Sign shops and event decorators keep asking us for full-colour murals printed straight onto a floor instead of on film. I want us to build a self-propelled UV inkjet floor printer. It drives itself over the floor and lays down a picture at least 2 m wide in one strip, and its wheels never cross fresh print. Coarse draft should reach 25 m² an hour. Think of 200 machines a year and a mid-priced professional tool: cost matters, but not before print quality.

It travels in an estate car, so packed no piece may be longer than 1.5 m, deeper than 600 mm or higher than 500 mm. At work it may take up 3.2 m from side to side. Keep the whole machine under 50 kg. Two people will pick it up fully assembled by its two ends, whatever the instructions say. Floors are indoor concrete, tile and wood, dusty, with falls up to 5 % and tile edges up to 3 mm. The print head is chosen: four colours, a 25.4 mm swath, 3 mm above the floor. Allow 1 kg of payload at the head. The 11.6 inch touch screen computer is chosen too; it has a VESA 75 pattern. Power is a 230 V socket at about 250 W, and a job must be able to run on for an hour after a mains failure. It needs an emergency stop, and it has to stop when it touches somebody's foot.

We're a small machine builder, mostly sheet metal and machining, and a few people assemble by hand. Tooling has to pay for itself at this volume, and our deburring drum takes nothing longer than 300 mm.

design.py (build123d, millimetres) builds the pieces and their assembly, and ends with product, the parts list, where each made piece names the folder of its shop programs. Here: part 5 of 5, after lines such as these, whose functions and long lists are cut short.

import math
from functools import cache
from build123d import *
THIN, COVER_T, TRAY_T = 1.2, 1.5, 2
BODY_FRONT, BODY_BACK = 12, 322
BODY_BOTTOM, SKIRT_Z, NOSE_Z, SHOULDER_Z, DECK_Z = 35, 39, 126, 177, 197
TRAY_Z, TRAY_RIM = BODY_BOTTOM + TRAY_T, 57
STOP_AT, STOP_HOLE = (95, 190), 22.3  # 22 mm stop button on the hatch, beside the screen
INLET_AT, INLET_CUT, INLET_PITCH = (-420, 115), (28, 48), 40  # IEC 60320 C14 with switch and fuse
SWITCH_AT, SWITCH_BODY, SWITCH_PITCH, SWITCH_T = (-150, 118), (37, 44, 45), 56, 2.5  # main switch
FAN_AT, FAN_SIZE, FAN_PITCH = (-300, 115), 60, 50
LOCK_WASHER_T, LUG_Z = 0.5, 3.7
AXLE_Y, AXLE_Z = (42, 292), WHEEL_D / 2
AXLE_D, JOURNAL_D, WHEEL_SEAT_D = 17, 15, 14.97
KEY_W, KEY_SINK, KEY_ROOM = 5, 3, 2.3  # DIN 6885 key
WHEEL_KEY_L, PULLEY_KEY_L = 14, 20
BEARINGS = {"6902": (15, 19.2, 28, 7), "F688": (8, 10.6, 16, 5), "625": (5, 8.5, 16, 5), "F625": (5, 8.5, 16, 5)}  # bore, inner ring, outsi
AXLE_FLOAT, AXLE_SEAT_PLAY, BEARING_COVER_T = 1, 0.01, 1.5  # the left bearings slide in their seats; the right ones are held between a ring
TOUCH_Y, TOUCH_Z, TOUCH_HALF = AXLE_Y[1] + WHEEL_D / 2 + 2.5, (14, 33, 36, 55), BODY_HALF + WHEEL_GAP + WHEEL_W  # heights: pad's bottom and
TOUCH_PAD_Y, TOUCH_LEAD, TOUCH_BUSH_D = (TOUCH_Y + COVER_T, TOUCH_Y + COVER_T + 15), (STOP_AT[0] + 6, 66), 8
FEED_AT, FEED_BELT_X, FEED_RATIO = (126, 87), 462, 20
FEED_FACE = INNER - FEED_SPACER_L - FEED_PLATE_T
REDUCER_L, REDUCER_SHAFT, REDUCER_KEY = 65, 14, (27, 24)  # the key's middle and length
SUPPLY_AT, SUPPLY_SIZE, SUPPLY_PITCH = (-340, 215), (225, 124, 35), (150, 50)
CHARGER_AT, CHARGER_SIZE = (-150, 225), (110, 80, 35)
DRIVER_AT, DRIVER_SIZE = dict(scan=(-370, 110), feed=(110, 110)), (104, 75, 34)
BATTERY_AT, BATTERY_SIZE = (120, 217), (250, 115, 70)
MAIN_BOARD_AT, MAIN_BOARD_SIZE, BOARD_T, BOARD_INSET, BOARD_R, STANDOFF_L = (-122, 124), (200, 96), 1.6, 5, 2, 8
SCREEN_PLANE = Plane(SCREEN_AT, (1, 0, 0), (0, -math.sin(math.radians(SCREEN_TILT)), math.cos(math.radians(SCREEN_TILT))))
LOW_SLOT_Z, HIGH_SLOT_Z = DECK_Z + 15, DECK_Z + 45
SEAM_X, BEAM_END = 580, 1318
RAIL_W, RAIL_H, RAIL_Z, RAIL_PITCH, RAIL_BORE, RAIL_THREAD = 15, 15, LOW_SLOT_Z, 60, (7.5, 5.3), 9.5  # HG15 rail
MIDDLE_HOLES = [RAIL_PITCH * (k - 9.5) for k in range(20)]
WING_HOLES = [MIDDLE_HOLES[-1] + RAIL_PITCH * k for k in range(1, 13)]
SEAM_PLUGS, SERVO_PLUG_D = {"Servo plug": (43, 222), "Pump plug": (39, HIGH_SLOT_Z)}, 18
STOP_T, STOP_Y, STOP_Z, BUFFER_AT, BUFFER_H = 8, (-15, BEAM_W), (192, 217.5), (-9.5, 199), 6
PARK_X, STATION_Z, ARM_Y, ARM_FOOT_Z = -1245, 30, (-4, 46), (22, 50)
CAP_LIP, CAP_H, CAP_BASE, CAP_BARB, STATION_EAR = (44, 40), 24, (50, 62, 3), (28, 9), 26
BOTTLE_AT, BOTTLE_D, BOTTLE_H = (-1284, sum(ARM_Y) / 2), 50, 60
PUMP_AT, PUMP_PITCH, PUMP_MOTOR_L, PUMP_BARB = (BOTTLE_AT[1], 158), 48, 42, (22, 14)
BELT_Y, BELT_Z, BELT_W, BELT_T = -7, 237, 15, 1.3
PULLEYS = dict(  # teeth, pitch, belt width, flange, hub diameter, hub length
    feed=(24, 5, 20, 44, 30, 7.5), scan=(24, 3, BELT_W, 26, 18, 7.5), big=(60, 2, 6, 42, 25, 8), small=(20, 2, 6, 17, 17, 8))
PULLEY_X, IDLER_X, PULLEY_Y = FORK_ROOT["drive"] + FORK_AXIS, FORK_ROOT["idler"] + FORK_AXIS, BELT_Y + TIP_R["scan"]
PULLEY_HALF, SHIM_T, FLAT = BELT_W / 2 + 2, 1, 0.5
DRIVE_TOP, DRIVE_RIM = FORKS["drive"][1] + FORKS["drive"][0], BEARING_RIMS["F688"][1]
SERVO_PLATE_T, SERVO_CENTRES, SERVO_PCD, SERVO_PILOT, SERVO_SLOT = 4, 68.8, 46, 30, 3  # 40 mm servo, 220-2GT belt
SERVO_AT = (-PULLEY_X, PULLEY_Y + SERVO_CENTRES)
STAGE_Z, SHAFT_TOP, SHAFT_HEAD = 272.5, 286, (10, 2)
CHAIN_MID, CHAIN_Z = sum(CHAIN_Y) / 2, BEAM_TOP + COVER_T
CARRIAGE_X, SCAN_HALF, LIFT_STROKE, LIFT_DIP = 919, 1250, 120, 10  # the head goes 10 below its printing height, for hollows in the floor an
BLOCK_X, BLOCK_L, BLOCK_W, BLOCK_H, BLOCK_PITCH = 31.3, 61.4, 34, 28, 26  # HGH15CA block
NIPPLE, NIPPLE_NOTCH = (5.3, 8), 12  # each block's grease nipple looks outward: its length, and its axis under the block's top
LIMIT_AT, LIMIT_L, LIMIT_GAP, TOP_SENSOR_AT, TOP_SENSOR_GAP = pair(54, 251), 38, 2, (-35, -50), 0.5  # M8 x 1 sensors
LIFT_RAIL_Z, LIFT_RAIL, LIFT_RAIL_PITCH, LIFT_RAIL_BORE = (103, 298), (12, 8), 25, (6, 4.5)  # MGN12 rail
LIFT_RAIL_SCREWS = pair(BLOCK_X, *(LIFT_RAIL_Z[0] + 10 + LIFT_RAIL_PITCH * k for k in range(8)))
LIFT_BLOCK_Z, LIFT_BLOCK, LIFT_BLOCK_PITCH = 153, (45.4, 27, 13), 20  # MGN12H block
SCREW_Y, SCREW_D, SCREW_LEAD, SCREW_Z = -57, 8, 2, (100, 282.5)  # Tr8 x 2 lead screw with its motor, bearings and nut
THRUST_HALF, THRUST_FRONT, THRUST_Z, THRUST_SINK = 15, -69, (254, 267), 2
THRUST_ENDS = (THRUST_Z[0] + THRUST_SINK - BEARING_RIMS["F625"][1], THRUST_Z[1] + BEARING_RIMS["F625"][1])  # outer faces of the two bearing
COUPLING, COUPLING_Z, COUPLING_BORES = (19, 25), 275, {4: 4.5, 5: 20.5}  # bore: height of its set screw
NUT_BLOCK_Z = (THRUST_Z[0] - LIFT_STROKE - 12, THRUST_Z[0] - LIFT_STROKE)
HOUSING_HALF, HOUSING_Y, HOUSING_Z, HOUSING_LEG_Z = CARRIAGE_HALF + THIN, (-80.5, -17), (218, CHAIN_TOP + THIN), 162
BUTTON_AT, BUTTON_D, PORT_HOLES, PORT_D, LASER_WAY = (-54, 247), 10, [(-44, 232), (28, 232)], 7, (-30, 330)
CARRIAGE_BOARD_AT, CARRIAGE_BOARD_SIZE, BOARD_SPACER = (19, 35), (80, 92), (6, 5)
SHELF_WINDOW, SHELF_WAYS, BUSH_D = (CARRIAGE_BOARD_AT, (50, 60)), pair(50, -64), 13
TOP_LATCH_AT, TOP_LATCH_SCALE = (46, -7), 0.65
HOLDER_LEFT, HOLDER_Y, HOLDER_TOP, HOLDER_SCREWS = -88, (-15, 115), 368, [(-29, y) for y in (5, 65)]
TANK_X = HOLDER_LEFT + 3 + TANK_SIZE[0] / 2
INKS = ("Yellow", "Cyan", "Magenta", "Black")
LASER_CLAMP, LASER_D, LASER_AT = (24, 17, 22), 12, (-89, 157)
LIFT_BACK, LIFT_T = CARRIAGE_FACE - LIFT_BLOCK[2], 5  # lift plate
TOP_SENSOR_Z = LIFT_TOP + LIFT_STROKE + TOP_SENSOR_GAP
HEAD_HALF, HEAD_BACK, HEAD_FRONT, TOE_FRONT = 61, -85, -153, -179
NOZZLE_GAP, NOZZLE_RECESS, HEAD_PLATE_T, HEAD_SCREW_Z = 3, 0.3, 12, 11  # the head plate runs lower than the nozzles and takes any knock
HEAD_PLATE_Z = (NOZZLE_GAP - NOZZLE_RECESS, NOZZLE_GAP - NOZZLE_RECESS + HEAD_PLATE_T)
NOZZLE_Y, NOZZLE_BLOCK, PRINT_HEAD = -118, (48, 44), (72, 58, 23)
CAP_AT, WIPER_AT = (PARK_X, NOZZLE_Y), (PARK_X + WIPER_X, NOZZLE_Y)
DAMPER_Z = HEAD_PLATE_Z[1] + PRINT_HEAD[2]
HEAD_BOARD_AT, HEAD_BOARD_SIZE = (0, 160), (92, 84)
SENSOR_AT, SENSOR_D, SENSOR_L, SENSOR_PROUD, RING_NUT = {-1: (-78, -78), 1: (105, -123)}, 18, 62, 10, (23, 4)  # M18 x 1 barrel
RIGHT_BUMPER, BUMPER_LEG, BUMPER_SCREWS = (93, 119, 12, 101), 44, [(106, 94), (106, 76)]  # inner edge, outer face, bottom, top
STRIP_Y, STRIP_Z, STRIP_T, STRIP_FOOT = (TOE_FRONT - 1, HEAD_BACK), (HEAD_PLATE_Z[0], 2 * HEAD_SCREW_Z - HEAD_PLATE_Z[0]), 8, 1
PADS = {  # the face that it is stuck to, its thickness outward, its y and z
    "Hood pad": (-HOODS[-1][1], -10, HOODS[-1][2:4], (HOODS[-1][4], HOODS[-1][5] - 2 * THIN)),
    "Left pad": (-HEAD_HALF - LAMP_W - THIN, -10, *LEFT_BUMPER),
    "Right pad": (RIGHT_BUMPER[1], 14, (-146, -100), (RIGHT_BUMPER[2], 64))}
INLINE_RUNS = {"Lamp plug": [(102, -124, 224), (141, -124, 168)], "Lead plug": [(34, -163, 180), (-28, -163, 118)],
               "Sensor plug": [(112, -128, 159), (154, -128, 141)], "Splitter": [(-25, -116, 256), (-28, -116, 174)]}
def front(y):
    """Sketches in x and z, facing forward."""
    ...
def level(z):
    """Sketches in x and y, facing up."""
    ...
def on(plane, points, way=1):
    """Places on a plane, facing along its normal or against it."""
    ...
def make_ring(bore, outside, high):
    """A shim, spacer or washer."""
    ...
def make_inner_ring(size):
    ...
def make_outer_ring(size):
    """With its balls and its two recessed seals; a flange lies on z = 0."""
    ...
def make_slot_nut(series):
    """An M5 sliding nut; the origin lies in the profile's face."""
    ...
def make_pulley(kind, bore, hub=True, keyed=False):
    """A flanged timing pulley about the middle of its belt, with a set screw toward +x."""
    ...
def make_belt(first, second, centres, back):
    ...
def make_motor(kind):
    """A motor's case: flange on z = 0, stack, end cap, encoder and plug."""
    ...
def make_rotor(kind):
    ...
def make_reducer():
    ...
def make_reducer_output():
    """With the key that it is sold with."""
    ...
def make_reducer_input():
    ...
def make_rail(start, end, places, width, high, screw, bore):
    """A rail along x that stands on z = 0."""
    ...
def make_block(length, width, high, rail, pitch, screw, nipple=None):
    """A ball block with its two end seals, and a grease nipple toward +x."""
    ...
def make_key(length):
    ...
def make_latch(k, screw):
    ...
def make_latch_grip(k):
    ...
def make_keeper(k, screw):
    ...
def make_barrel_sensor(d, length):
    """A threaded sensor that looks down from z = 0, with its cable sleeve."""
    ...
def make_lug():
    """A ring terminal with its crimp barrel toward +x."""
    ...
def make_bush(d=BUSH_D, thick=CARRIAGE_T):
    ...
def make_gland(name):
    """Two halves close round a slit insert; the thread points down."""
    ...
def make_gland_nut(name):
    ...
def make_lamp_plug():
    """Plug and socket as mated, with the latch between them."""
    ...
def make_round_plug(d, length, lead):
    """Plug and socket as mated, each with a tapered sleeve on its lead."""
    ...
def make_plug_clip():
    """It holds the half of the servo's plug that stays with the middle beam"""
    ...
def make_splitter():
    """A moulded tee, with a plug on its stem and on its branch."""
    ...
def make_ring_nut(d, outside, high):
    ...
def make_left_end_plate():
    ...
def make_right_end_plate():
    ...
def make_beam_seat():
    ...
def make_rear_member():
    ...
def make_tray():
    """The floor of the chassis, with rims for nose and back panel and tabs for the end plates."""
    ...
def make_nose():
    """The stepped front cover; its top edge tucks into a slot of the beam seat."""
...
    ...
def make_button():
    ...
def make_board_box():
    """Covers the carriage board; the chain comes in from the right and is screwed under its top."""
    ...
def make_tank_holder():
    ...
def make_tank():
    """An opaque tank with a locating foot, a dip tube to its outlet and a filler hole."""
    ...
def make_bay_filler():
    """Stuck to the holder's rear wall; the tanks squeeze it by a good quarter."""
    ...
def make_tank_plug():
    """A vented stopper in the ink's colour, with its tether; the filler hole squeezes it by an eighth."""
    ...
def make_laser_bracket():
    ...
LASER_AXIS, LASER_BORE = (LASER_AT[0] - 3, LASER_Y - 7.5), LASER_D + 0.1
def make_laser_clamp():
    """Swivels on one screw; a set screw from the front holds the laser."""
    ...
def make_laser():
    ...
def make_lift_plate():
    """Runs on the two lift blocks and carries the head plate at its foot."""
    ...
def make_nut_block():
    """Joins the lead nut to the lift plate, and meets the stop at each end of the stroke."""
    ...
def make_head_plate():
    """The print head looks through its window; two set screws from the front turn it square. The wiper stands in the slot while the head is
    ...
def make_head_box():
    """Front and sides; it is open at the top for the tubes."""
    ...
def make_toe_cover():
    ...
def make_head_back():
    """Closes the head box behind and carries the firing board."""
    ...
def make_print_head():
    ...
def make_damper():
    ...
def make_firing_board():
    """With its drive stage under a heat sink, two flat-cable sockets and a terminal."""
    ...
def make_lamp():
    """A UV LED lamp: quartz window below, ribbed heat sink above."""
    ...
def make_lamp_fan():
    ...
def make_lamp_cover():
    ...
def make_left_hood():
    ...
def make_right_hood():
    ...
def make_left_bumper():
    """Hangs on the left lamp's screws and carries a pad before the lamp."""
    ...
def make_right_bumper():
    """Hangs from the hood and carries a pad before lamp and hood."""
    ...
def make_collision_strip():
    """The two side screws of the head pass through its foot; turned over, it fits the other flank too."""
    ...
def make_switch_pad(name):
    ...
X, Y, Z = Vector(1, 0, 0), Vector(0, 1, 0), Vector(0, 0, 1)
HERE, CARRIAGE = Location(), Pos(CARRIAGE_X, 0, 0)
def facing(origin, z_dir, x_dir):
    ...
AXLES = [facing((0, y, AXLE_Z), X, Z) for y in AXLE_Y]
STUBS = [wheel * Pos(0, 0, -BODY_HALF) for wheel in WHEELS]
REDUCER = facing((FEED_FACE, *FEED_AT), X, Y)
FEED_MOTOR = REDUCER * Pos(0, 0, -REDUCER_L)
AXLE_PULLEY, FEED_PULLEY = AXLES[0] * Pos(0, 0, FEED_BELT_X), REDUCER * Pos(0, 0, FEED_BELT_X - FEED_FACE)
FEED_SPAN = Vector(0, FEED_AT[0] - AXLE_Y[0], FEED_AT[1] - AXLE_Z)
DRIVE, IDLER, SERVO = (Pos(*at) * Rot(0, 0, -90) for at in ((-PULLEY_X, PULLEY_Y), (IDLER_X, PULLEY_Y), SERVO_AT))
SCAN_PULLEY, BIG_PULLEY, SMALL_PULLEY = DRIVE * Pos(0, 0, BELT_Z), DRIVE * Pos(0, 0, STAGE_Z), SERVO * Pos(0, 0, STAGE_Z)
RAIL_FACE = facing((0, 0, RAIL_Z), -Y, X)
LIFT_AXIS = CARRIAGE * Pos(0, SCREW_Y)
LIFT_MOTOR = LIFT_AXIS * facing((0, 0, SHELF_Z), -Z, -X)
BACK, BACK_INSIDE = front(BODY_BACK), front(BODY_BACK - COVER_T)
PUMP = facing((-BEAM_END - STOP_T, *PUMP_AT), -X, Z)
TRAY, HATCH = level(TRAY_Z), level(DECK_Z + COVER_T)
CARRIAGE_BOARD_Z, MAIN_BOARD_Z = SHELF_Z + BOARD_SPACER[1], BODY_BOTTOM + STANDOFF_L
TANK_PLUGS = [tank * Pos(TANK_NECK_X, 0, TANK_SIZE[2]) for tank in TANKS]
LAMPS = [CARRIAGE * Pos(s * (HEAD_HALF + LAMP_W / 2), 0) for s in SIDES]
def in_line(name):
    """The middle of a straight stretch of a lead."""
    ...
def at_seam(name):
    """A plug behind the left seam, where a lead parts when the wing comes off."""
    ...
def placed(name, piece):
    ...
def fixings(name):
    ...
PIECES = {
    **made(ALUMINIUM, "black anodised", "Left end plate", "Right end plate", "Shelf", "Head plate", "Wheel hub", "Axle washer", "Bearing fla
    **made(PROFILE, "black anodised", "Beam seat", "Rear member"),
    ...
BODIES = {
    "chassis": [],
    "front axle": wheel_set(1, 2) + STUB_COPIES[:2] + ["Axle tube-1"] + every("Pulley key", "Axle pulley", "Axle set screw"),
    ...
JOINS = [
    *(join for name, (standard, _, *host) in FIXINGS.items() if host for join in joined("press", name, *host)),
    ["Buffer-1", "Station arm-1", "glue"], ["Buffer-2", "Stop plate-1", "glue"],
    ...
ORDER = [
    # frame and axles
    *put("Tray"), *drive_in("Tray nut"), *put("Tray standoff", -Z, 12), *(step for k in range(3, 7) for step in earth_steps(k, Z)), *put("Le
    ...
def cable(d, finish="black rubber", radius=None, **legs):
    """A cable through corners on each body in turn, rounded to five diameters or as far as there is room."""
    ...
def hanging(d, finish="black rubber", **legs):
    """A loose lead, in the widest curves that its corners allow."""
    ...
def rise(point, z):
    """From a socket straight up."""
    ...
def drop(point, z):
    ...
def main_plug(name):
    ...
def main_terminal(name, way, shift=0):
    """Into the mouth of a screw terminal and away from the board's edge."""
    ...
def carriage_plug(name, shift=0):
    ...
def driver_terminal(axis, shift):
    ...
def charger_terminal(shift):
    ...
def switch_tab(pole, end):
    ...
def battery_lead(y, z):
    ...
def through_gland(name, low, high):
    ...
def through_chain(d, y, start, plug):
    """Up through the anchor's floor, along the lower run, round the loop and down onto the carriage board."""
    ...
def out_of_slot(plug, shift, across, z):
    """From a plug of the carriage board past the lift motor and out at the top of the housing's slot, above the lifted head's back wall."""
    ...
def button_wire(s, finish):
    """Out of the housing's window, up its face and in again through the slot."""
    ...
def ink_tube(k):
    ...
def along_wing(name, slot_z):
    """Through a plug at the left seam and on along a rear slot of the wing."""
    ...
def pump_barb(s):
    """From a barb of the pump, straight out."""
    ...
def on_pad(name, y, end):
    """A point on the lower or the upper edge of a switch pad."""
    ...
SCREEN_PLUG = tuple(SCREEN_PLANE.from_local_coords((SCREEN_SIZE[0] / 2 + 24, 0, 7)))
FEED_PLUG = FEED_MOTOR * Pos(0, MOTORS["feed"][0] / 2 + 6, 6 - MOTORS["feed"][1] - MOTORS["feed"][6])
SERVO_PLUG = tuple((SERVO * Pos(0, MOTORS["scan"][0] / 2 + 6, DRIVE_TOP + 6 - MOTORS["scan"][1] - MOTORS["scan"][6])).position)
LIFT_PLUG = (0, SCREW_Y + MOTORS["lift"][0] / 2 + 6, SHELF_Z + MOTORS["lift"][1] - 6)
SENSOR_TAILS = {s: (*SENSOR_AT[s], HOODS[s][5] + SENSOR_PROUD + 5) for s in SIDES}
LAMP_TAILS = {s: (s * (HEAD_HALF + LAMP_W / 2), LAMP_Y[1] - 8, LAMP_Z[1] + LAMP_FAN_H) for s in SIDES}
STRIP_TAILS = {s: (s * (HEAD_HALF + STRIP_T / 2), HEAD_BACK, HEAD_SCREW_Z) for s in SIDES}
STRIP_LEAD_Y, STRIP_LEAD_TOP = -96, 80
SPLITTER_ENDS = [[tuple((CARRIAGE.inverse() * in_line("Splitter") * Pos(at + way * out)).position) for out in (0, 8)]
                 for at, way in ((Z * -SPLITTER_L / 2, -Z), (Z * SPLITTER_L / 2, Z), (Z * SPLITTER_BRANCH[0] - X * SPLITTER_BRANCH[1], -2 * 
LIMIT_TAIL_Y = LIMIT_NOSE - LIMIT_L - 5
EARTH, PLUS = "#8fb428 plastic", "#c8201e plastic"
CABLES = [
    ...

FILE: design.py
    cable(4, PLUS, chassis=[*switch_tab(1, 1), *drop(charger_terminal(30), SWITCH_AT[1] + 13)]),
    cable(4, chassis=[*battery_lead(165, 88), *drop(charger_terminal(40), 88)]),
    cable(4, PLUS, chassis=[*rise(charger_terminal(5), SWITCH_AT[1] - 13), *switch_tab(-1, -1)[::-1]]),
    cable(4, PLUS, chassis=[*switch_tab(-1, 1), *drop(main_terminal("supply", 1, 2.5)[1], SWITCH_AT[1] + 13), main_terminal("supply", 1, 2.5)[0]]),
    cable(4, chassis=[*rise(charger_terminal(-5), 92), *drop(main_terminal("supply", 1, -2.5)[1], 92), main_terminal("supply", 1, -2.5)[0]]),
    cable(5, chassis=[*main_terminal("scan_power", -1), (-250, 66, 90), *drop(driver_terminal("scan", 35), 90)]),
    cable(5, chassis=[*main_terminal("feed_power", -1), (-145, 66, 90), *drop(driver_terminal("feed", -35), 90)]),
    cable(6, "grey rubber", chassis=[*rise(main_plug("scan_signal"), 102), *drop(driver_terminal("scan", 15), 102)]),
    cable(4, "grey rubber", chassis=[*rise(main_plug("feed_signal"), 102), *drop(driver_terminal("feed", -15), 102)]),
    *(cable(5, chassis=[*rise(driver_terminal("feed", 25 - 2 * u), 150), *drop(tuple((FEED_PLUG * Pos(u, 0)).position), 150)]) for u in (-4, 4)),
    cable(6, chassis=[*rise(driver_terminal("scan", -40), 85), *through_gland("servo", 115, 232), *along_wing("Servo plug", LOW_SLOT_Z), (SERVO_PLUG[0] + 40, *SERVO_PLUG[1:]), SERVO_PLUG]),
    cable(4, chassis=[*rise((*STOP_AT, DECK_Z + COVER_T - 42), 128), *drop(main_plug("stop"), 128)]),
    cable(3, chassis=[(TOUCH_LEAD[0], y, z) for y, z in ((STOP_AT[1], DECK_Z + COVER_T - 42), (STOP_AT[1], 134), (298, 134), (298, TOUCH_LEAD[1]),
                                                         (sum(TOUCH_PAD_Y) / 2, TOUCH_LEAD[1]), (sum(TOUCH_PAD_Y) / 2, TOUCH_Z[1]))]),
    cable(2.5, chassis=[(FAN_AT[0] + FAN_SIZE / 2, BODY_BACK - 9, FAN_AT[1]), (FAN_AT[0] + FAN_SIZE, BODY_BACK - 9, FAN_AT[1]), *drop(main_plug("fan"), FAN_AT[1])]),
    cable(3, chassis=[*rise(main_plug("pump"), 148), *through_gland("pump", 148, 244), *along_wing("Pump plug", HIGH_SLOT_Z), (-1250, 45, PUMP_AT[1]),
                      *((PUMP_MOTOR_L - BEAM_END - STOP_T + out, *PUMP_AT) for out in (18, 0))]),
    cable(6, chassis=[*rise(main_plug("screen"), 140), (340, 165, 140), *through_gland("screen", 140, 228), (500, 150, 215), (520, 215, 238), (SCREEN_PLUG[0] + 32, *SCREEN_PLUG[1:]), SCREEN_PLUG]),
    cable(4, chassis=[*((PARK_X, NOZZLE_Y + CAP_BARB[0] + out, STATION_Z + CAP_BARB[1]) for out in (0, 40)), (-1300, -20, ARM_FOOT_Z[1] + 8), *drop(pump_barb(-1)[1], ARM_FOOT_Z[1] + 14), pump_barb(-1)[0]]),
    cable(4, chassis=[*pump_barb(1), (*pump_barb(1)[1][:2], 120), (-1305, ARM_Y[1] + 11, 120), *drop((*BOTTLE_AT, STATION_Z + BOTTLE_H), 120)]),
    through_chain(6, CHAIN_MID - 7, [*main_terminal("chain_power", -1), (main_plug("chain_power")[0], 66, 125), *through_gland("power", 125, 228)], "power"),
    through_chain(6, CHAIN_MID + 7, [*rise(main_plug("chain_data"), 135), *through_gland("data", 135, 228)], "data"),
    cable(3, carriage=[LIFT_PLUG, (0, -18, LIFT_PLUG[2]), *drop(carriage_plug("lift"), LIFT_PLUG[2])]),
    *(cable(2.5, carriage=[(x, LIMIT_TAIL_Y, z), (x, -57, z), (*way, 285), (*way, 345), (0.9 * way[0], -28, 345), *drop(carriage_plug("switches", x / 18), 345)]) for (x, z), way in zip(LIMIT_AT, SHELF_WAYS)),
    cable(2.5, carriage=[*rise((*TOP_SENSOR_AT, TOP_SENSOR_Z + LIMIT_L + 5), 351), *drop(carriage_plug("switches"), 351)]),
    button_wire(-1, "#c8b428 plastic"), button_wire(1, "#28a08c plastic"),
    cable(3, carriage=[*rise((*LASER_AXIS, LASER_AT[1] + 20), 205), (-70, -40, 240), (-70, -36, 290), (-80, *LASER_WAY), (-20, *LASER_WAY), (10, -16, 333), *drop(carriage_plug("panel", 2), 333)]),
    hanging(4.5, carriage=[*out_of_slot("head", 0, -2, 341.5), (58, -106, 305), (84, -110, 268), (41, -112, 253)], head=[(-18, -104, 256), *drop((-20, HEAD_BACK - 15, HEAD_BOARD_AT[1] + 38), 224)]),
    cable(3.5, radius=40, carriage=[*out_of_slot("left", -3, -3.8, 346), (40, -116, 272)],
          head=[(58, -140, 212), *INLINE_RUNS["Lead plug"], (-57, -163, 94), (-104, -160, 124), (-118, -148, 178), (-92, -128, 198), *drop(LAMP_TAILS[-1], 194)]),
    cable(3, radius=15, carriage=[*out_of_slot("left", 3, 0, 346), (36, -112, 290)], head=[(-24, -116, 270), *SPLITTER_ENDS[0][::-1]]),
    cable(3, head=[*SPLITTER_ENDS[1], (-48, -112, 168), (-50, -96, 196), *drop(on_pad("Hood pad", -78, 1), 196)]),
    cable(3, head=[*SPLITTER_ENDS[2], (-104, -96, 205), *drop(SENSOR_TAILS[-1], 186)]),
    cable(3, head=[*rise(on_pad("Hood pad", -70, 0), 58), (PADS["Left pad"][0] + PADS["Left pad"][1], -70, 58)]),
    # over the bumper and down between the lamp and the height sensor's beam, which must stay free
    cable(3, head=[*rise(on_pad("Left pad", STRIP_LEAD_Y, 1), STRIP_LEAD_TOP), *drop((STRIP_TAILS[-1][0], STRIP_LEAD_Y, STRIP_Z[1]), STRIP_LEAD_TOP)]),
    cable(3, radius=20, carriage=[*out_of_slot("right", -3, 3.8, 345), (52, -104, 312), (88, -112, 272)], head=[*INLINE_RUNS["Lamp plug"], (122, -118, 148), (100, -112, 184), *drop(LAMP_TAILS[1], 190)]),
    hanging(3, carriage=[*out_of_slot("right", 3, 3, 341), (48, -106, 306), (76, -110, 268)], head=[(92, -116, 215), (128, -121, 165), *drop(SENSOR_TAILS[1], 142)]),
    cable(3, radius=9, head=[*rise(SENSOR_TAILS[1], 140), (98, -128, 165), *INLINE_RUNS["Sensor plug"], (140, -100, 125), *drop(on_pad("Right pad", -106, 1), 100)]),
    cable(3, head=[*((RIGHT_BUMPER[1] + 7, y, 20) for y in (PADS["Right pad"][2][1], -73)), (STRIP_TAILS[1][0], -73, HEAD_SCREW_Z), STRIP_TAILS[1]]),
    *(cable(0.3, "white plastic", 8, head=drop((x, HEAD_BACK - 11.5, DAMPER_Z), HEAD_BOARD_AT[1] - 39)) for x in (-17, 17)),
    *(ink_tube(k) for k in range(len(INKS))),
]


if __name__ == "__main__":
    assembly = Compound(children=[
        make_tray(),  # Tray-1
        make_left_end_plate(),  # Left end plate-1
        make_right_end_plate(),  # Right end plate-1
        make_beam_seat(),  # Beam seat-1
        make_rear_member(),  # Rear member-1
        make_nose(),  # Nose-1
        make_back_panel(),  # Back panel-1
        make_touch_rail(),  # Touch rail-1
        make_touch_pad(),  # Touch pad-1
        on(BACK, [TOUCH_LEAD], -1)[0] * make_bush(TOUCH_BUSH_D, COVER_T),  # Lead bush-1
        make_deck(),  # Deck-1
        make_hatch(),  # Hatch-1
        make_screen_stand(),  # Screen stand-1
        make_feed_plate(),  # Feed plate-1
        STUBS[1] * make_drive_stub(),  # Drive stub-1
        *placed("Stub axle", make_stub_axle()),  # Stub axle
        *placed("Axle tube", make_axle_tube()),  # Axle tube
        *placed("Bearing flange", make_bearing_flange()),  # Bearing flange
        *placed("Bearing cover", make_bearing_cover()),  # Bearing cover
        *placed("Support ring", make_ring(22, BEARINGS["6902"][2], AXLE_FLOAT)),  # Support ring
        *placed("Wheel hub", make_wheel_hub()),  # Wheel hub
        *placed("Tread", make_tread()),  # Tread
        *placed("Wheel spacer", make_wheel_spacer()),  # Wheel spacer
        *placed("Axle washer", make_axle_washer()),  # Axle washer
        *placed("Feed spacer", make_feed_spacer()),  # Feed spacer
        *placed("Wheel key", make_key(WHEEL_KEY_L)),  # Wheel key
        *placed("Axle inner ring", make_inner_ring("6902")),  # Axle inner ring
        *placed("Axle outer ring", make_outer_ring("6902")),  # Axle outer ring
        AXLES[0] * Pos(AXLE_D / 2 - KEY_SINK, 0, PULLEY_KEY_X) * Rot(0, 90, 0) * make_key(PULLEY_KEY_L),  # Pulley key-1
        AXLE_PULLEY * make_pulley("feed", AXLE_D, keyed=True),  # Axle pulley-1
        FEED_PULLEY * make_pulley("feed", REDUCER_SHAFT, keyed=True),  # Feed pulley-1
        facing((FEED_BELT_X, AXLE_Y[0], AXLE_Z), X, FEED_SPAN) * make_belt("feed", "feed", FEED_SPAN.length, 1.6),  # Feed belt-1
        REDUCER * make_reducer(),  # Reducer-1
        REDUCER * make_reducer_output(),  # Reducer output-1
        REDUCER * make_reducer_input(),  # Reducer input-1
        FEED_MOTOR * make_motor("feed"),  # Feed motor-1
        FEED_MOTOR * make_rotor("feed"),  # Feed rotor-1
        Pos(*SUPPLY_AT, TRAY_Z) * make_supply(),  # Power supply-1
        Pos(*CHARGER_AT, TRAY_Z) * make_module(CHARGER_SIZE),  # Charger-1
        Pos(*DRIVER_AT["scan"], TRAY_Z) * make_module(DRIVER_SIZE),  # Servo driver-1
        Pos(*DRIVER_AT["feed"], TRAY_Z) * make_module(DRIVER_SIZE),  # Stepper driver-1
        Pos(*BATTERY_AT, TRAY_Z) * make_battery(),  # Battery-1
        Pos(*BATTERY_AT, TRAY_Z) * make_battery_strap(),  # Battery strap-1
        *placed("Battery pad", make_foam_pad()),  # Battery pad
        Pos(*MAIN_BOARD_AT, MAIN_BOARD_Z) * make_main_board(),  # Main board-1
        *placed("Lock washer", make_ring(4.3, 8, LOCK_WASHER_T)),  # Lock washer
        *placed("Earth lug", make_lug()),  # Earth lug
        on(BACK_INSIDE, [FAN_AT])[0] * make_fan(),  # Fan-1
        on(BACK, [INLET_AT], -1)[0] * make_inlet(),  # Mains inlet-1
        on(BACK, [SWITCH_AT], -1)[0] * make_main_switch(),  # Main switch-1
        on(HATCH, [STOP_AT])[0] * make_stop_button(),  # Stop button-1
        on(level(DECK_Z), [STOP_AT], -1)[0] * make_ring_nut(22, 29, 6),  # Stop button nut-1
        *placed("Gland", make_gland("Gland")),  # Gland
        *placed("Gland nut", make_gland_nut("Gland")),  # Gland nut
        *placed("Pump gland", make_gland("Pump gland")),  # Pump gland
        *placed("Pump gland nut", make_gland_nut("Pump gland")),  # Pump gland nut
        SCREEN_PLANE.location * make_screen(),  # Screen-1
        SCREEN_PLANE.location * make_display(),  # Display-1
        *placed("Seat nut", make_slot_nut(6)),  # Seat nut
        *placed("Member nut", make_slot_nut(6)),  # Member nut
        *placed("Slot nut", make_slot_nut(8)),  # Slot nut
        make_middle_beam(),  # Middle beam-1
        make_left_wing(),  # Left wing-1
        make_right_wing(),  # Right wing-1
        make_idler_fork(),  # Idler fork-1
        make_drive_fork(),  # Drive fork-1
        make_servo_plate(),  # Servo plate-1
        make_belt_guard(),  # Belt guard-1
        make_chain_anchor(),  # Chain anchor-1
        *placed("Beam bracket", make_beam_bracket()),  # Beam bracket
        *placed("Latch pad", make_latch_pad()),  # Latch pad
        *placed("Keeper pad", make_keeper_pad()),  # Keeper pad
        *placed("Splice plate", make_splice_plate()),  # Splice plate
        make_stop_plate(),  # Stop plate-1
        make_station_arm(),  # Station arm-1
        make_service_bracket(),  # Service bracket-1
        make_jar_holder(),  # Jar holder-1
        PUMP * make_pump(),  # Cleaning pump-1
        Pos(*BOTTLE_AT, STATION_Z) * make_bottle(),  # Waste bottle-1
        Pos(*CAP_AT, STATION_Z) * make_suction_cap(),  # Suction cap-1
        Pos(*WIPER_AT, STATION_Z) * make_wiper(),  # Wiper-1
        at_seam("Servo plug") * make_round_plug(SERVO_PLUG_D, 80, 6),  # Servo plug-1
        at_seam("Servo plug") * make_plug_clip(),  # Plug clip-1
        at_seam("Pump plug") * make_round_plug(8, 28, 3),  # Pump plug-1
        *placed("Limit flag", make_limit_flag()),  # Limit flag
        *placed("Pulley cover", make_pulley_cover()),  # Pulley cover
        *placed("Chain rest", make_chain_rest()),  # Chain rest
        *placed("Chain guide", make_chain_guide()),  # Chain guide
        *placed("Latch", make_latch(1, 4)),  # Latch
        *placed("Latch grip", make_latch_grip(1)),  # Latch grip
        *placed("Keeper", make_keeper(1, 4)),  # Keeper
        RAIL_FACE * make_scan_rail(-SEAM_X, SEAM_X, MIDDLE_HOLES),  # Middle rail-1
        *placed("Wing rail", make_scan_rail(SEAM_X, BEAM_END, WING_HOLES)),  # Wing rail
        DRIVE * Pos(0, 0, DRIVE_ENDS[0]) * make_drive_shaft(),  # Drive shaft-1
        DRIVE * Pos(0, 0, DRIVE_ENDS[1]) * make_shaft_spacer(),  # Shaft spacer-1
        *placed("Pulley spacer", make_pulley_spacer()),  # Pulley spacer
        *placed("Drive inner ring", make_inner_ring("F688")),  # Drive inner ring
        *placed("Drive outer ring", make_outer_ring("F688")),  # Drive outer ring
        SCAN_PULLEY * make_pulley("scan", 8),  # Scan pulley-1
        BIG_PULLEY * make_pulley("big", 8),  # Big pulley-1
        SMALL_PULLEY * make_pulley("small", 8),  # Small pulley-1
        facing((-PULLEY_X, PULLEY_Y, STAGE_Z), Z, Y) * make_belt("big", "small", SERVO_CENTRES, 0.7),  # Servo belt-1
        SERVO * Pos(0, 0, DRIVE_TOP) * make_motor("scan"),  # Servo-1
        SERVO * Pos(0, 0, DRIVE_TOP) * make_rotor("scan"),  # Servo rotor-1
        IDLER * Pos(0, 0, fork_limits("idler")[1]) * make_idler_pin(),  # Idler pin-1
        IDLER * Pos(0, 0, BELT_Z) * make_pulley("scan", BEARINGS["625"][2], hub=False),  # Idler pulley-1
        IDLER * Pos(0, 0, BELT_Z - PULLEY_HALF + BEARINGS["625"][3]) * make_idler_spacer(),  # Idler spacer-1
        *placed("Idler inner ring", make_inner_ring("625")),  # Idler inner ring
        *placed("Idler outer ring", make_outer_ring("625")),  # Idler outer ring
        *placed("Idler shim", make_ring(*SPACER_5, SHIM_T)),  # Idler shim
        Pos(-PULLEY_X, PULLEY_Y, BELT_Z) * make_belt("scan", "scan", PULLEY_X + IDLER_X, BELT_T),  # Scan belt-1
        make_chain(Keep.BOTTOM),  # Chain run-1
        make_chain(Keep.TOP),  # Chain loop-1
        *placed("Scan block", make_block(BLOCK_L, BLOCK_W, BLOCK_H, (RAIL_W, RAIL_H), BLOCK_PITCH, 4, NIPPLE)),  # Scan block
        CARRIAGE * make_carriage_plate(),  # Carriage plate-1
        CARRIAGE * make_shelf(),  # Shelf-1
        CARRIAGE * make_clamp_block(),  # Clamp block-1
        CARRIAGE * make_clamp_plate(),  # Clamp plate-1
        CARRIAGE * make_thrust_block(),  # Thrust block-1
        CARRIAGE * make_housing(),  # Housing-1
        CARRIAGE * make_board_box(),  # Board box-1
        CARRIAGE * make_tank_holder(),  # Tank holder-1
        CARRIAGE * make_laser_bracket(),  # Laser bracket-1
        CARRIAGE * make_laser_clamp(),  # Laser clamp-1
        *placed("Lift rail", make_rail(*LIFT_RAIL_Z, tuple(sorted({z for _, z in LIFT_RAIL_SCREWS})), *LIFT_RAIL, 3, LIFT_RAIL_BORE)),  # Lift rail

        *placed("Lift block", make_block(*LIFT_BLOCK, LIFT_RAIL, LIFT_BLOCK_PITCH, 3)),  # Lift block
        LIFT_AXIS * Pos(0, 0, THRUST_ENDS[0] + BEARINGS["F625"][3]) * make_thrust_spacer(),  # Thrust spacer-1
        *placed("Thrust inner ring", make_inner_ring("F625")),  # Thrust inner ring
        *placed("Thrust outer ring", make_outer_ring("F625")),  # Thrust outer ring
        LIFT_AXIS * make_lead_screw(),  # Lead screw-1
        LIFT_AXIS * Pos(0, 0, NUT_BLOCK_Z[0]) * make_lead_nut(),  # Lead nut-1
        LIFT_AXIS * Pos(0, 0, COUPLING_Z) * make_coupling(),  # Coupling-1
        LIFT_MOTOR * make_motor("lift"),  # Lift motor-1
        LIFT_MOTOR * make_rotor("lift"),  # Lift rotor-1
        *placed("Limit sensor", make_barrel_sensor(8, LIMIT_L)),  # Limit sensor
        CARRIAGE * Pos(*TOP_SENSOR_AT, TOP_SENSOR_Z) * make_barrel_sensor(8, LIMIT_L),  # Top sensor-1
        *placed("Board spacer", make_ring(3.2, *BOARD_SPACER)),  # Board spacer
        CARRIAGE * Pos(*CARRIAGE_BOARD_AT, CARRIAGE_BOARD_Z) * make_carriage_board(),  # Carriage board-1
        CARRIAGE * on(front(HOUSING_Y[0]), [BUTTON_AT])[0] * make_button(),  # Flush button-1
        CARRIAGE * on(front(HOUSING_Y[0] + THIN), [BUTTON_AT], -1)[0] * make_ring_nut(BUTTON_D, 14, 2.5),  # Flush button nut-1
        CARRIAGE * TOP_LATCH * make_latch(TOP_LATCH_SCALE, 3),  # Top latch-1
        CARRIAGE * TOP_LATCH * make_latch_grip(TOP_LATCH_SCALE),  # Top latch grip-1
        CARRIAGE * TOP_LATCH * make_keeper(TOP_LATCH_SCALE, 3),  # Top keeper-1
        *placed("Ink tank", make_tank()),  # Ink tank
        TANK_PLUGS[0] * make_tank_plug(),  # Yellow stopper-1
        TANK_PLUGS[1] * make_tank_plug(),  # Cyan stopper-1
        TANK_PLUGS[2] * make_tank_plug(),  # Magenta stopper-1
        TANK_PLUGS[3] * make_tank_plug(),  # Black stopper-1
        *placed("Cable bush", make_bush()),  # Cable bush
        in_line("Lamp plug") * make_lamp_plug(),  # Lamp plug-1
        in_line("Lead plug") * make_round_plug(11, 34, 3.5),  # Lead plug-1
        in_line("Sensor plug") * make_round_plug(8, 28, 3),  # Sensor plug-1
        in_line("Splitter") * make_splitter(),  # Splitter-1
        CARRIAGE * make_grommet(),  # Grommet-1
        CARRIAGE * Pos(TANK_X, HOLDER_Y[1] - THIN, HOLDER_TOP - 4) * make_bay_filler(),  # Bay filler-1
        CARRIAGE * Pos(*LASER_AXIS, LASER_AT[1]) * make_laser(),  # Laser-1
        CARRIAGE * make_lift_plate(),  # Lift plate-1
        CARRIAGE * make_nut_block(),  # Nut block-1
        CARRIAGE * make_head_plate(),  # Head plate-1
        CARRIAGE * make_head_box(),  # Head box-1
        CARRIAGE * make_toe_cover(),  # Toe cover-1
        CARRIAGE * make_head_back(),  # Head back-1
        CARRIAGE * make_lamp_cover(),  # Lamp cover-1
        CARRIAGE * make_left_hood(),  # Left hood-1
        CARRIAGE * make_right_hood(),  # Right hood-1
        CARRIAGE * make_left_bumper(),  # Left bumper-1
        CARRIAGE * make_right_bumper(),  # Right bumper-1
        CARRIAGE * Pos(0, NOZZLE_Y, HEAD_PLATE_Z[1]) * make_print_head(),  # Print head-1
        *placed("Damper", make_damper()),  # Damper
        CARRIAGE * on(front(HEAD_BACK - STANDOFF_L), [HEAD_BOARD_AT])[0] * make_firing_board(),  # Firing board-1
        LAMPS[0] * make_lamp(),  # Left lamp-1
        LAMPS[1] * make_lamp(),  # Right lamp-1
        *placed("Lamp fan", make_lamp_fan()),  # Lamp fan
        *placed("Height sensor", make_barrel_sensor(SENSOR_D, SENSOR_L)),  # Height sensor
        *placed("Sensor nut", make_ring_nut(SENSOR_D, *RING_NUT)),  # Sensor nut
        *placed("Collision strip", make_collision_strip()),  # Collision strip
        CARRIAGE * make_switch_pad("Hood pad"),  # Hood pad-1
        CARRIAGE * make_switch_pad("Left pad"),  # Left pad-1
        CARRIAGE * make_switch_pad("Right pad"),  # Right pad-1
        *fixings("Tray nut"),  # Tray nut
        *fixings("Tray standoff"),  # Tray standoff
        *fixings("Tab screw"),  # Tab screw
        *fixings("Frame screw"),  # Frame screw
        *fixings("Cross pin"),  # Cross pin
        *fixings("Flange screw"),  # Flange screw
        *fixings("Wheel screw"),  # Wheel screw
        *fixings("Axle set screw"),  # Axle set screw
        *fixings("Feed set screw"),  # Feed set screw
        *fixings("Input set screw"),  # Input set screw
        *fixings("Feed motor screw"),  # Feed motor screw
        *fixings("Reducer screw"),  # Reducer screw
        *fixings("Feed plate screw"),  # Feed plate screw
        *fixings("Supply screw"),  # Supply screw
        *fixings("Unit screw"),  # Unit screw
        *fixings("Main board screw"),  # Main board screw
        *fixings("Inlet nut"),  # Inlet nut
        *fixings("Inlet screw"),  # Inlet screw
        *fixings("Switch screw"),  # Switch screw
        *fixings("Fan screw"),  # Fan screw
        *fixings("Fan nut"),  # Fan nut
        *fixings("Earth stud"),  # Earth stud
        *fixings("Earth nut"),  # Earth nut
        *fixings("Panel screw"),  # Panel screw
        *fixings("Member washer"),  # Member washer
        *fixings("Member screw"),  # Member screw
        *fixings("Front washer"),  # Front washer
        *fixings("Front screw"),  # Front screw
        *fixings("Deck nut"),  # Deck nut
        *fixings("Deck screw"),  # Deck screw
        *fixings("Stand nut"),  # Stand nut
        *fixings("Screen screw"),  # Screen screw
        *fixings("Stand screw"),  # Stand screw
        *fixings("Hatch screw"),  # Hatch screw
        *fixings("Seat screw"),  # Seat screw
        *fixings("Bracket screw"),  # Bracket screw
        *fixings("Seam dowel"),  # Seam dowel
        *fixings("Corner dowel"),  # Corner dowel
        *fixings("Splice screw"),  # Splice screw
        *fixings("Pad screw"),  # Pad screw
        *fixings("Latch screw"),  # Latch screw
        *fixings("Rail screw"),  # Rail screw
        *fixings("Stop screw"),  # Stop screw
        *fixings("End screw"),  # End screw
        *fixings("Buffer"),  # Buffer
        *fixings("Flag screw"),  # Flag screw
        *fixings("Station screw"),  # Station screw
        *fixings("Cap nut"),  # Cap nut
        *fixings("Cap screw"),  # Cap screw
        *fixings("Pump screw"),  # Pump screw
        *fixings("Fork screw"),  # Fork screw
        *fixings("Pulley cover screw"),  # Pulley cover screw
        *fixings("Tension screw"),  # Tension screw
        *fixings("Idler clip"),  # Idler clip
        *fixings("Drive set screw"),  # Drive set screw
        *fixings("Servo screw"),  # Servo screw
        *fixings("Servo nut"),  # Servo nut
        *fixings("Servo plate screw"),  # Servo plate screw
        *fixings("Guard screw"),  # Guard screw
        *fixings("Guide screw"),  # Guide screw
        *fixings("Rest screw"),  # Rest screw
        *fixings("Anchor screw"),  # Anchor screw
        *fixings("Chain foot screw"),  # Chain foot screw
        *fixings("Block screw"),  # Block screw
        *fixings("Clamp screw"),  # Clamp screw
        *fixings("Stop pin"),  # Stop pin
        *fixings("Lift rail screw"),  # Lift rail screw
        *fixings("Thrust screw"),  # Thrust screw
        *fixings("Thrust nut"),  # Thrust nut
        *fixings("Coupling screw"),  # Coupling screw
        *fixings("Lift motor screw"),  # Lift motor screw
        *fixings("Shelf screw"),  # Shelf screw
        *fixings("Lock nut"),  # Lock nut
        *fixings("Holder screw"),  # Holder screw
        *fixings("Carriage board screw"),  # Carriage board screw
        *fixings("Box nut"),  # Box nut
        *fixings("Box screw"),  # Box screw
        *fixings("Chain head screw"),  # Chain head screw
        *fixings("Housing nut"),  # Housing nut
        *fixings("Housing screw"),  # Housing screw
        *fixings("Top latch screw"),  # Top latch screw
        *fixings("Swivel screw"),  # Swivel screw
        *fixings("Laser set screw"),  # Laser set screw
        *fixings("Lift block screw"),  # Lift block screw
        *fixings("Lead nut screw"),  # Lead nut screw
        *fixings("Nut block screw"),  # Nut block screw
        *fixings("Foot screw"),  # Foot screw
        *fixings("Print head washer"),  # Print head washer
        *fixings("Print head screw"),  # Print head screw
        *fixings("Skew screw"),  # Skew screw
        *fixings("Back nut"),  # Back nut
        *fixings("Back standoff"),  # Back standoff
        *fixings("Firing board screw"),  # Firing board screw
        *fixings("Lamp nut"),  # Lamp nut
        *fixings("Head box screw"),  # Head box screw
        *fixings("Strip screw"),  # Strip screw
        *fixings("Hood screw"),  # Hood screw
        *fixings("Left lamp screw"),  # Left lamp screw
        *fixings("Right lamp screw"),  # Right lamp screw
        *fixings("Right bumper nut"),  # Right bumper nut
        *fixings("Bumper screw"),  # Bumper screw
    ])
    product = {
        "name": "UV floor mural printer",
        "yearly": 200,
        "pieces": PIECES,
        "bodies": BODIES,
        "joins": JOINS,
        "joints": [
            {"name": "feed", "type": "hinge", "on": "chassis", "moves": "front axle", "at": [0, AXLE_Y[0], AXLE_Z], "axis": [1, 0, 0]},
            {"name": "rear wheels", "type": "hinge", "on": "chassis", "moves": "rear axle", "at": [0, AXLE_Y[1], AXLE_Z], "axis": [1, 0, 0]},
            {"name": "reducer output", "type": "hinge", "on": "chassis", "moves": "reducer output", "at": [FEED_FACE, *FEED_AT], "axis": [1, 0, 0]},
            {"name": "feed rotor", "type": "hinge", "on": "chassis", "moves": "feed rotor", "at": [FEED_FACE - REDUCER_L, *FEED_AT], "axis": [1, 0, 0]},
            {"name": "scan", "type": "slide", "on": "chassis", "moves": "carriage", "at": [CARRIAGE_X, -RAIL_H, RAIL_Z], "axis": [1, 0, 0], "range": [-SCAN_HALF - CARRIAGE_X, SCAN_HALF - CARRIAGE_X],
             "after": {"lift": 80}},
            {"name": "drive shaft", "type": "hinge", "on": "chassis", "moves": "drive shaft", "at": [-PULLEY_X, PULLEY_Y, BELT_Z], "axis": [0, 0, 1]},
            {"name": "servo rotor", "type": "hinge", "on": "chassis", "moves": "servo rotor", "at": [*SERVO_AT, DRIVE_TOP], "axis": [0, 0, 1]},
            {"name": "idler", "type": "hinge", "on": "chassis", "moves": "idler", "at": [IDLER_X, PULLEY_Y, BELT_Z], "axis": [0, 0, 1]},
            {"name": "lift", "type": "slide", "on": "carriage", "moves": "head", "at": [CARRIAGE_X, LIFT_BACK, LIFT_BLOCK_Z], "axis": [0, 0, 1], "range": [-LIFT_DIP, LIFT_STROKE]},
            {"name": "lead screw", "type": "hinge", "on": "carriage", "moves": "lead screw", "at": [CARRIAGE_X, SCREW_Y, THRUST_Z[0]], "axis": [0, 0, 1]},
        ],
        "stops": [
            {"joint": "scan", "at": -SCAN_HALF - CARRIAGE_X, "between": ["Scan block-1", "Buffer-1"]},
            {"joint": "scan", "at": SCAN_HALF - CARRIAGE_X, "between": ["Scan block-2", "Buffer-2"]},
            {"joint": "lift", "at": -LIFT_DIP, "between": ["Nut block-1", "Stop pin-1"]},
            {"joint": "lift", "at": LIFT_STROKE, "between": ["Nut block-1", "Thrust block-1"]},
        ],
        "couples": [
            {"follows": "reducer output", "drive": "feed", "ratio": 1, "between": ["Feed pulley-1", "Axle pulley-1"], "belt": "Feed belt-1"},
            {"follows": "feed rotor", "drive": "reducer output", "ratio": FEED_RATIO, "between": ["Reducer input-1", "Reducer output-1"], "unit": True},
            {"follows": "drive shaft", "drive": "scan", "ratio": 360 / (PULLEYS["scan"][0] * PULLEYS["scan"][1]), "between": ["Scan pulley-1", "Clamp plate-1"], "belt": "Scan belt-1"},
            {"follows": "idler", "drive": "drive shaft", "ratio": 1, "between": ["Idler pulley-1", "Scan pulley-1"], "belt": "Scan belt-1"},
            {"follows": "servo rotor", "drive": "drive shaft", "ratio": PULLEYS["big"][0] / PULLEYS["small"][0], "between": ["Small pulley-1", "Big pulley-1"], "belt": "Servo belt-1"},
            {"follows": "lead screw", "drive": "lift", "ratio": -360 / SCREW_LEAD, "between": ["Lead screw-1", "Lead nut-1"], "unit": True},
        ],
        "rolls": {"along": [0, 1, 0], "wheels": [["feed", "Tread-1"], ["feed", "Tread-2"], ["rear wheels", "Tread-3"], ["rear wheels", "Tread-4"]], "driven_by": "feed"},
        "drives": [
            # 1.2 N m through 20:1 would give 21 N m; the belt bears 6.7 N m for good, and the driver's current limit is set to suit; 1.7 N m are needed
            {"joint": "feed", "by": ["Feed motor-1", "Feed rotor-1"], "rated": 6.7, "peak": 10.7, "speed": 90},
            # 0.32 N m through 3:1 on a pitch radius of 11.5 mm; 40 N are needed at 3 m/s2; the driver limits the peak to what the short belt bears; 400 mm/s, head up or down, so that a touch stops it in time
            {"joint": "scan", "by": ["Servo-1", "Servo rotor-1"], "rated": 78, "peak": 120, "speed": 400},
            # 0.3 N m while running, 2 mm lead, a third of it reaching the nut; the screw locks itself
            {"joint": "lift", "by": ["Lift motor-1", "Lift rotor-1"], "rated": 300, "peak": 400, "speed": 20},
        ],
        # the payload is ink, nearly all of it in the tanks on the carriage; it is taken at the nozzles
        "tools": [{"on": "Print head-1", "at": [CARRIAGE_X, NOZZLE_Y, NOZZLE_GAP], "payload_kg": 1}],
        "cables": CABLES,
        "order": ORDER,
        "show": [
            {"move": {"lift": 80}, "seconds": 0.7},
            {"move": {"lift": 0}, "seconds": 0.7},
            {"move": {"scan": -630}, "seconds": 1.7},
            {"move": {"feed": -60}, "seconds": 0.6},
            {"move": {"scan": 0}, "seconds": 1.7},
            {"move": {"feed": -120, "lift": 60}, "seconds": 0.8},
        ],
        # 2650 is the length over the stop plates; the two pulley forks stand beyond them
        "spec": {"size": [2650, None, None], "grams": 42000, "volts": 230, "watts": 250},
    }
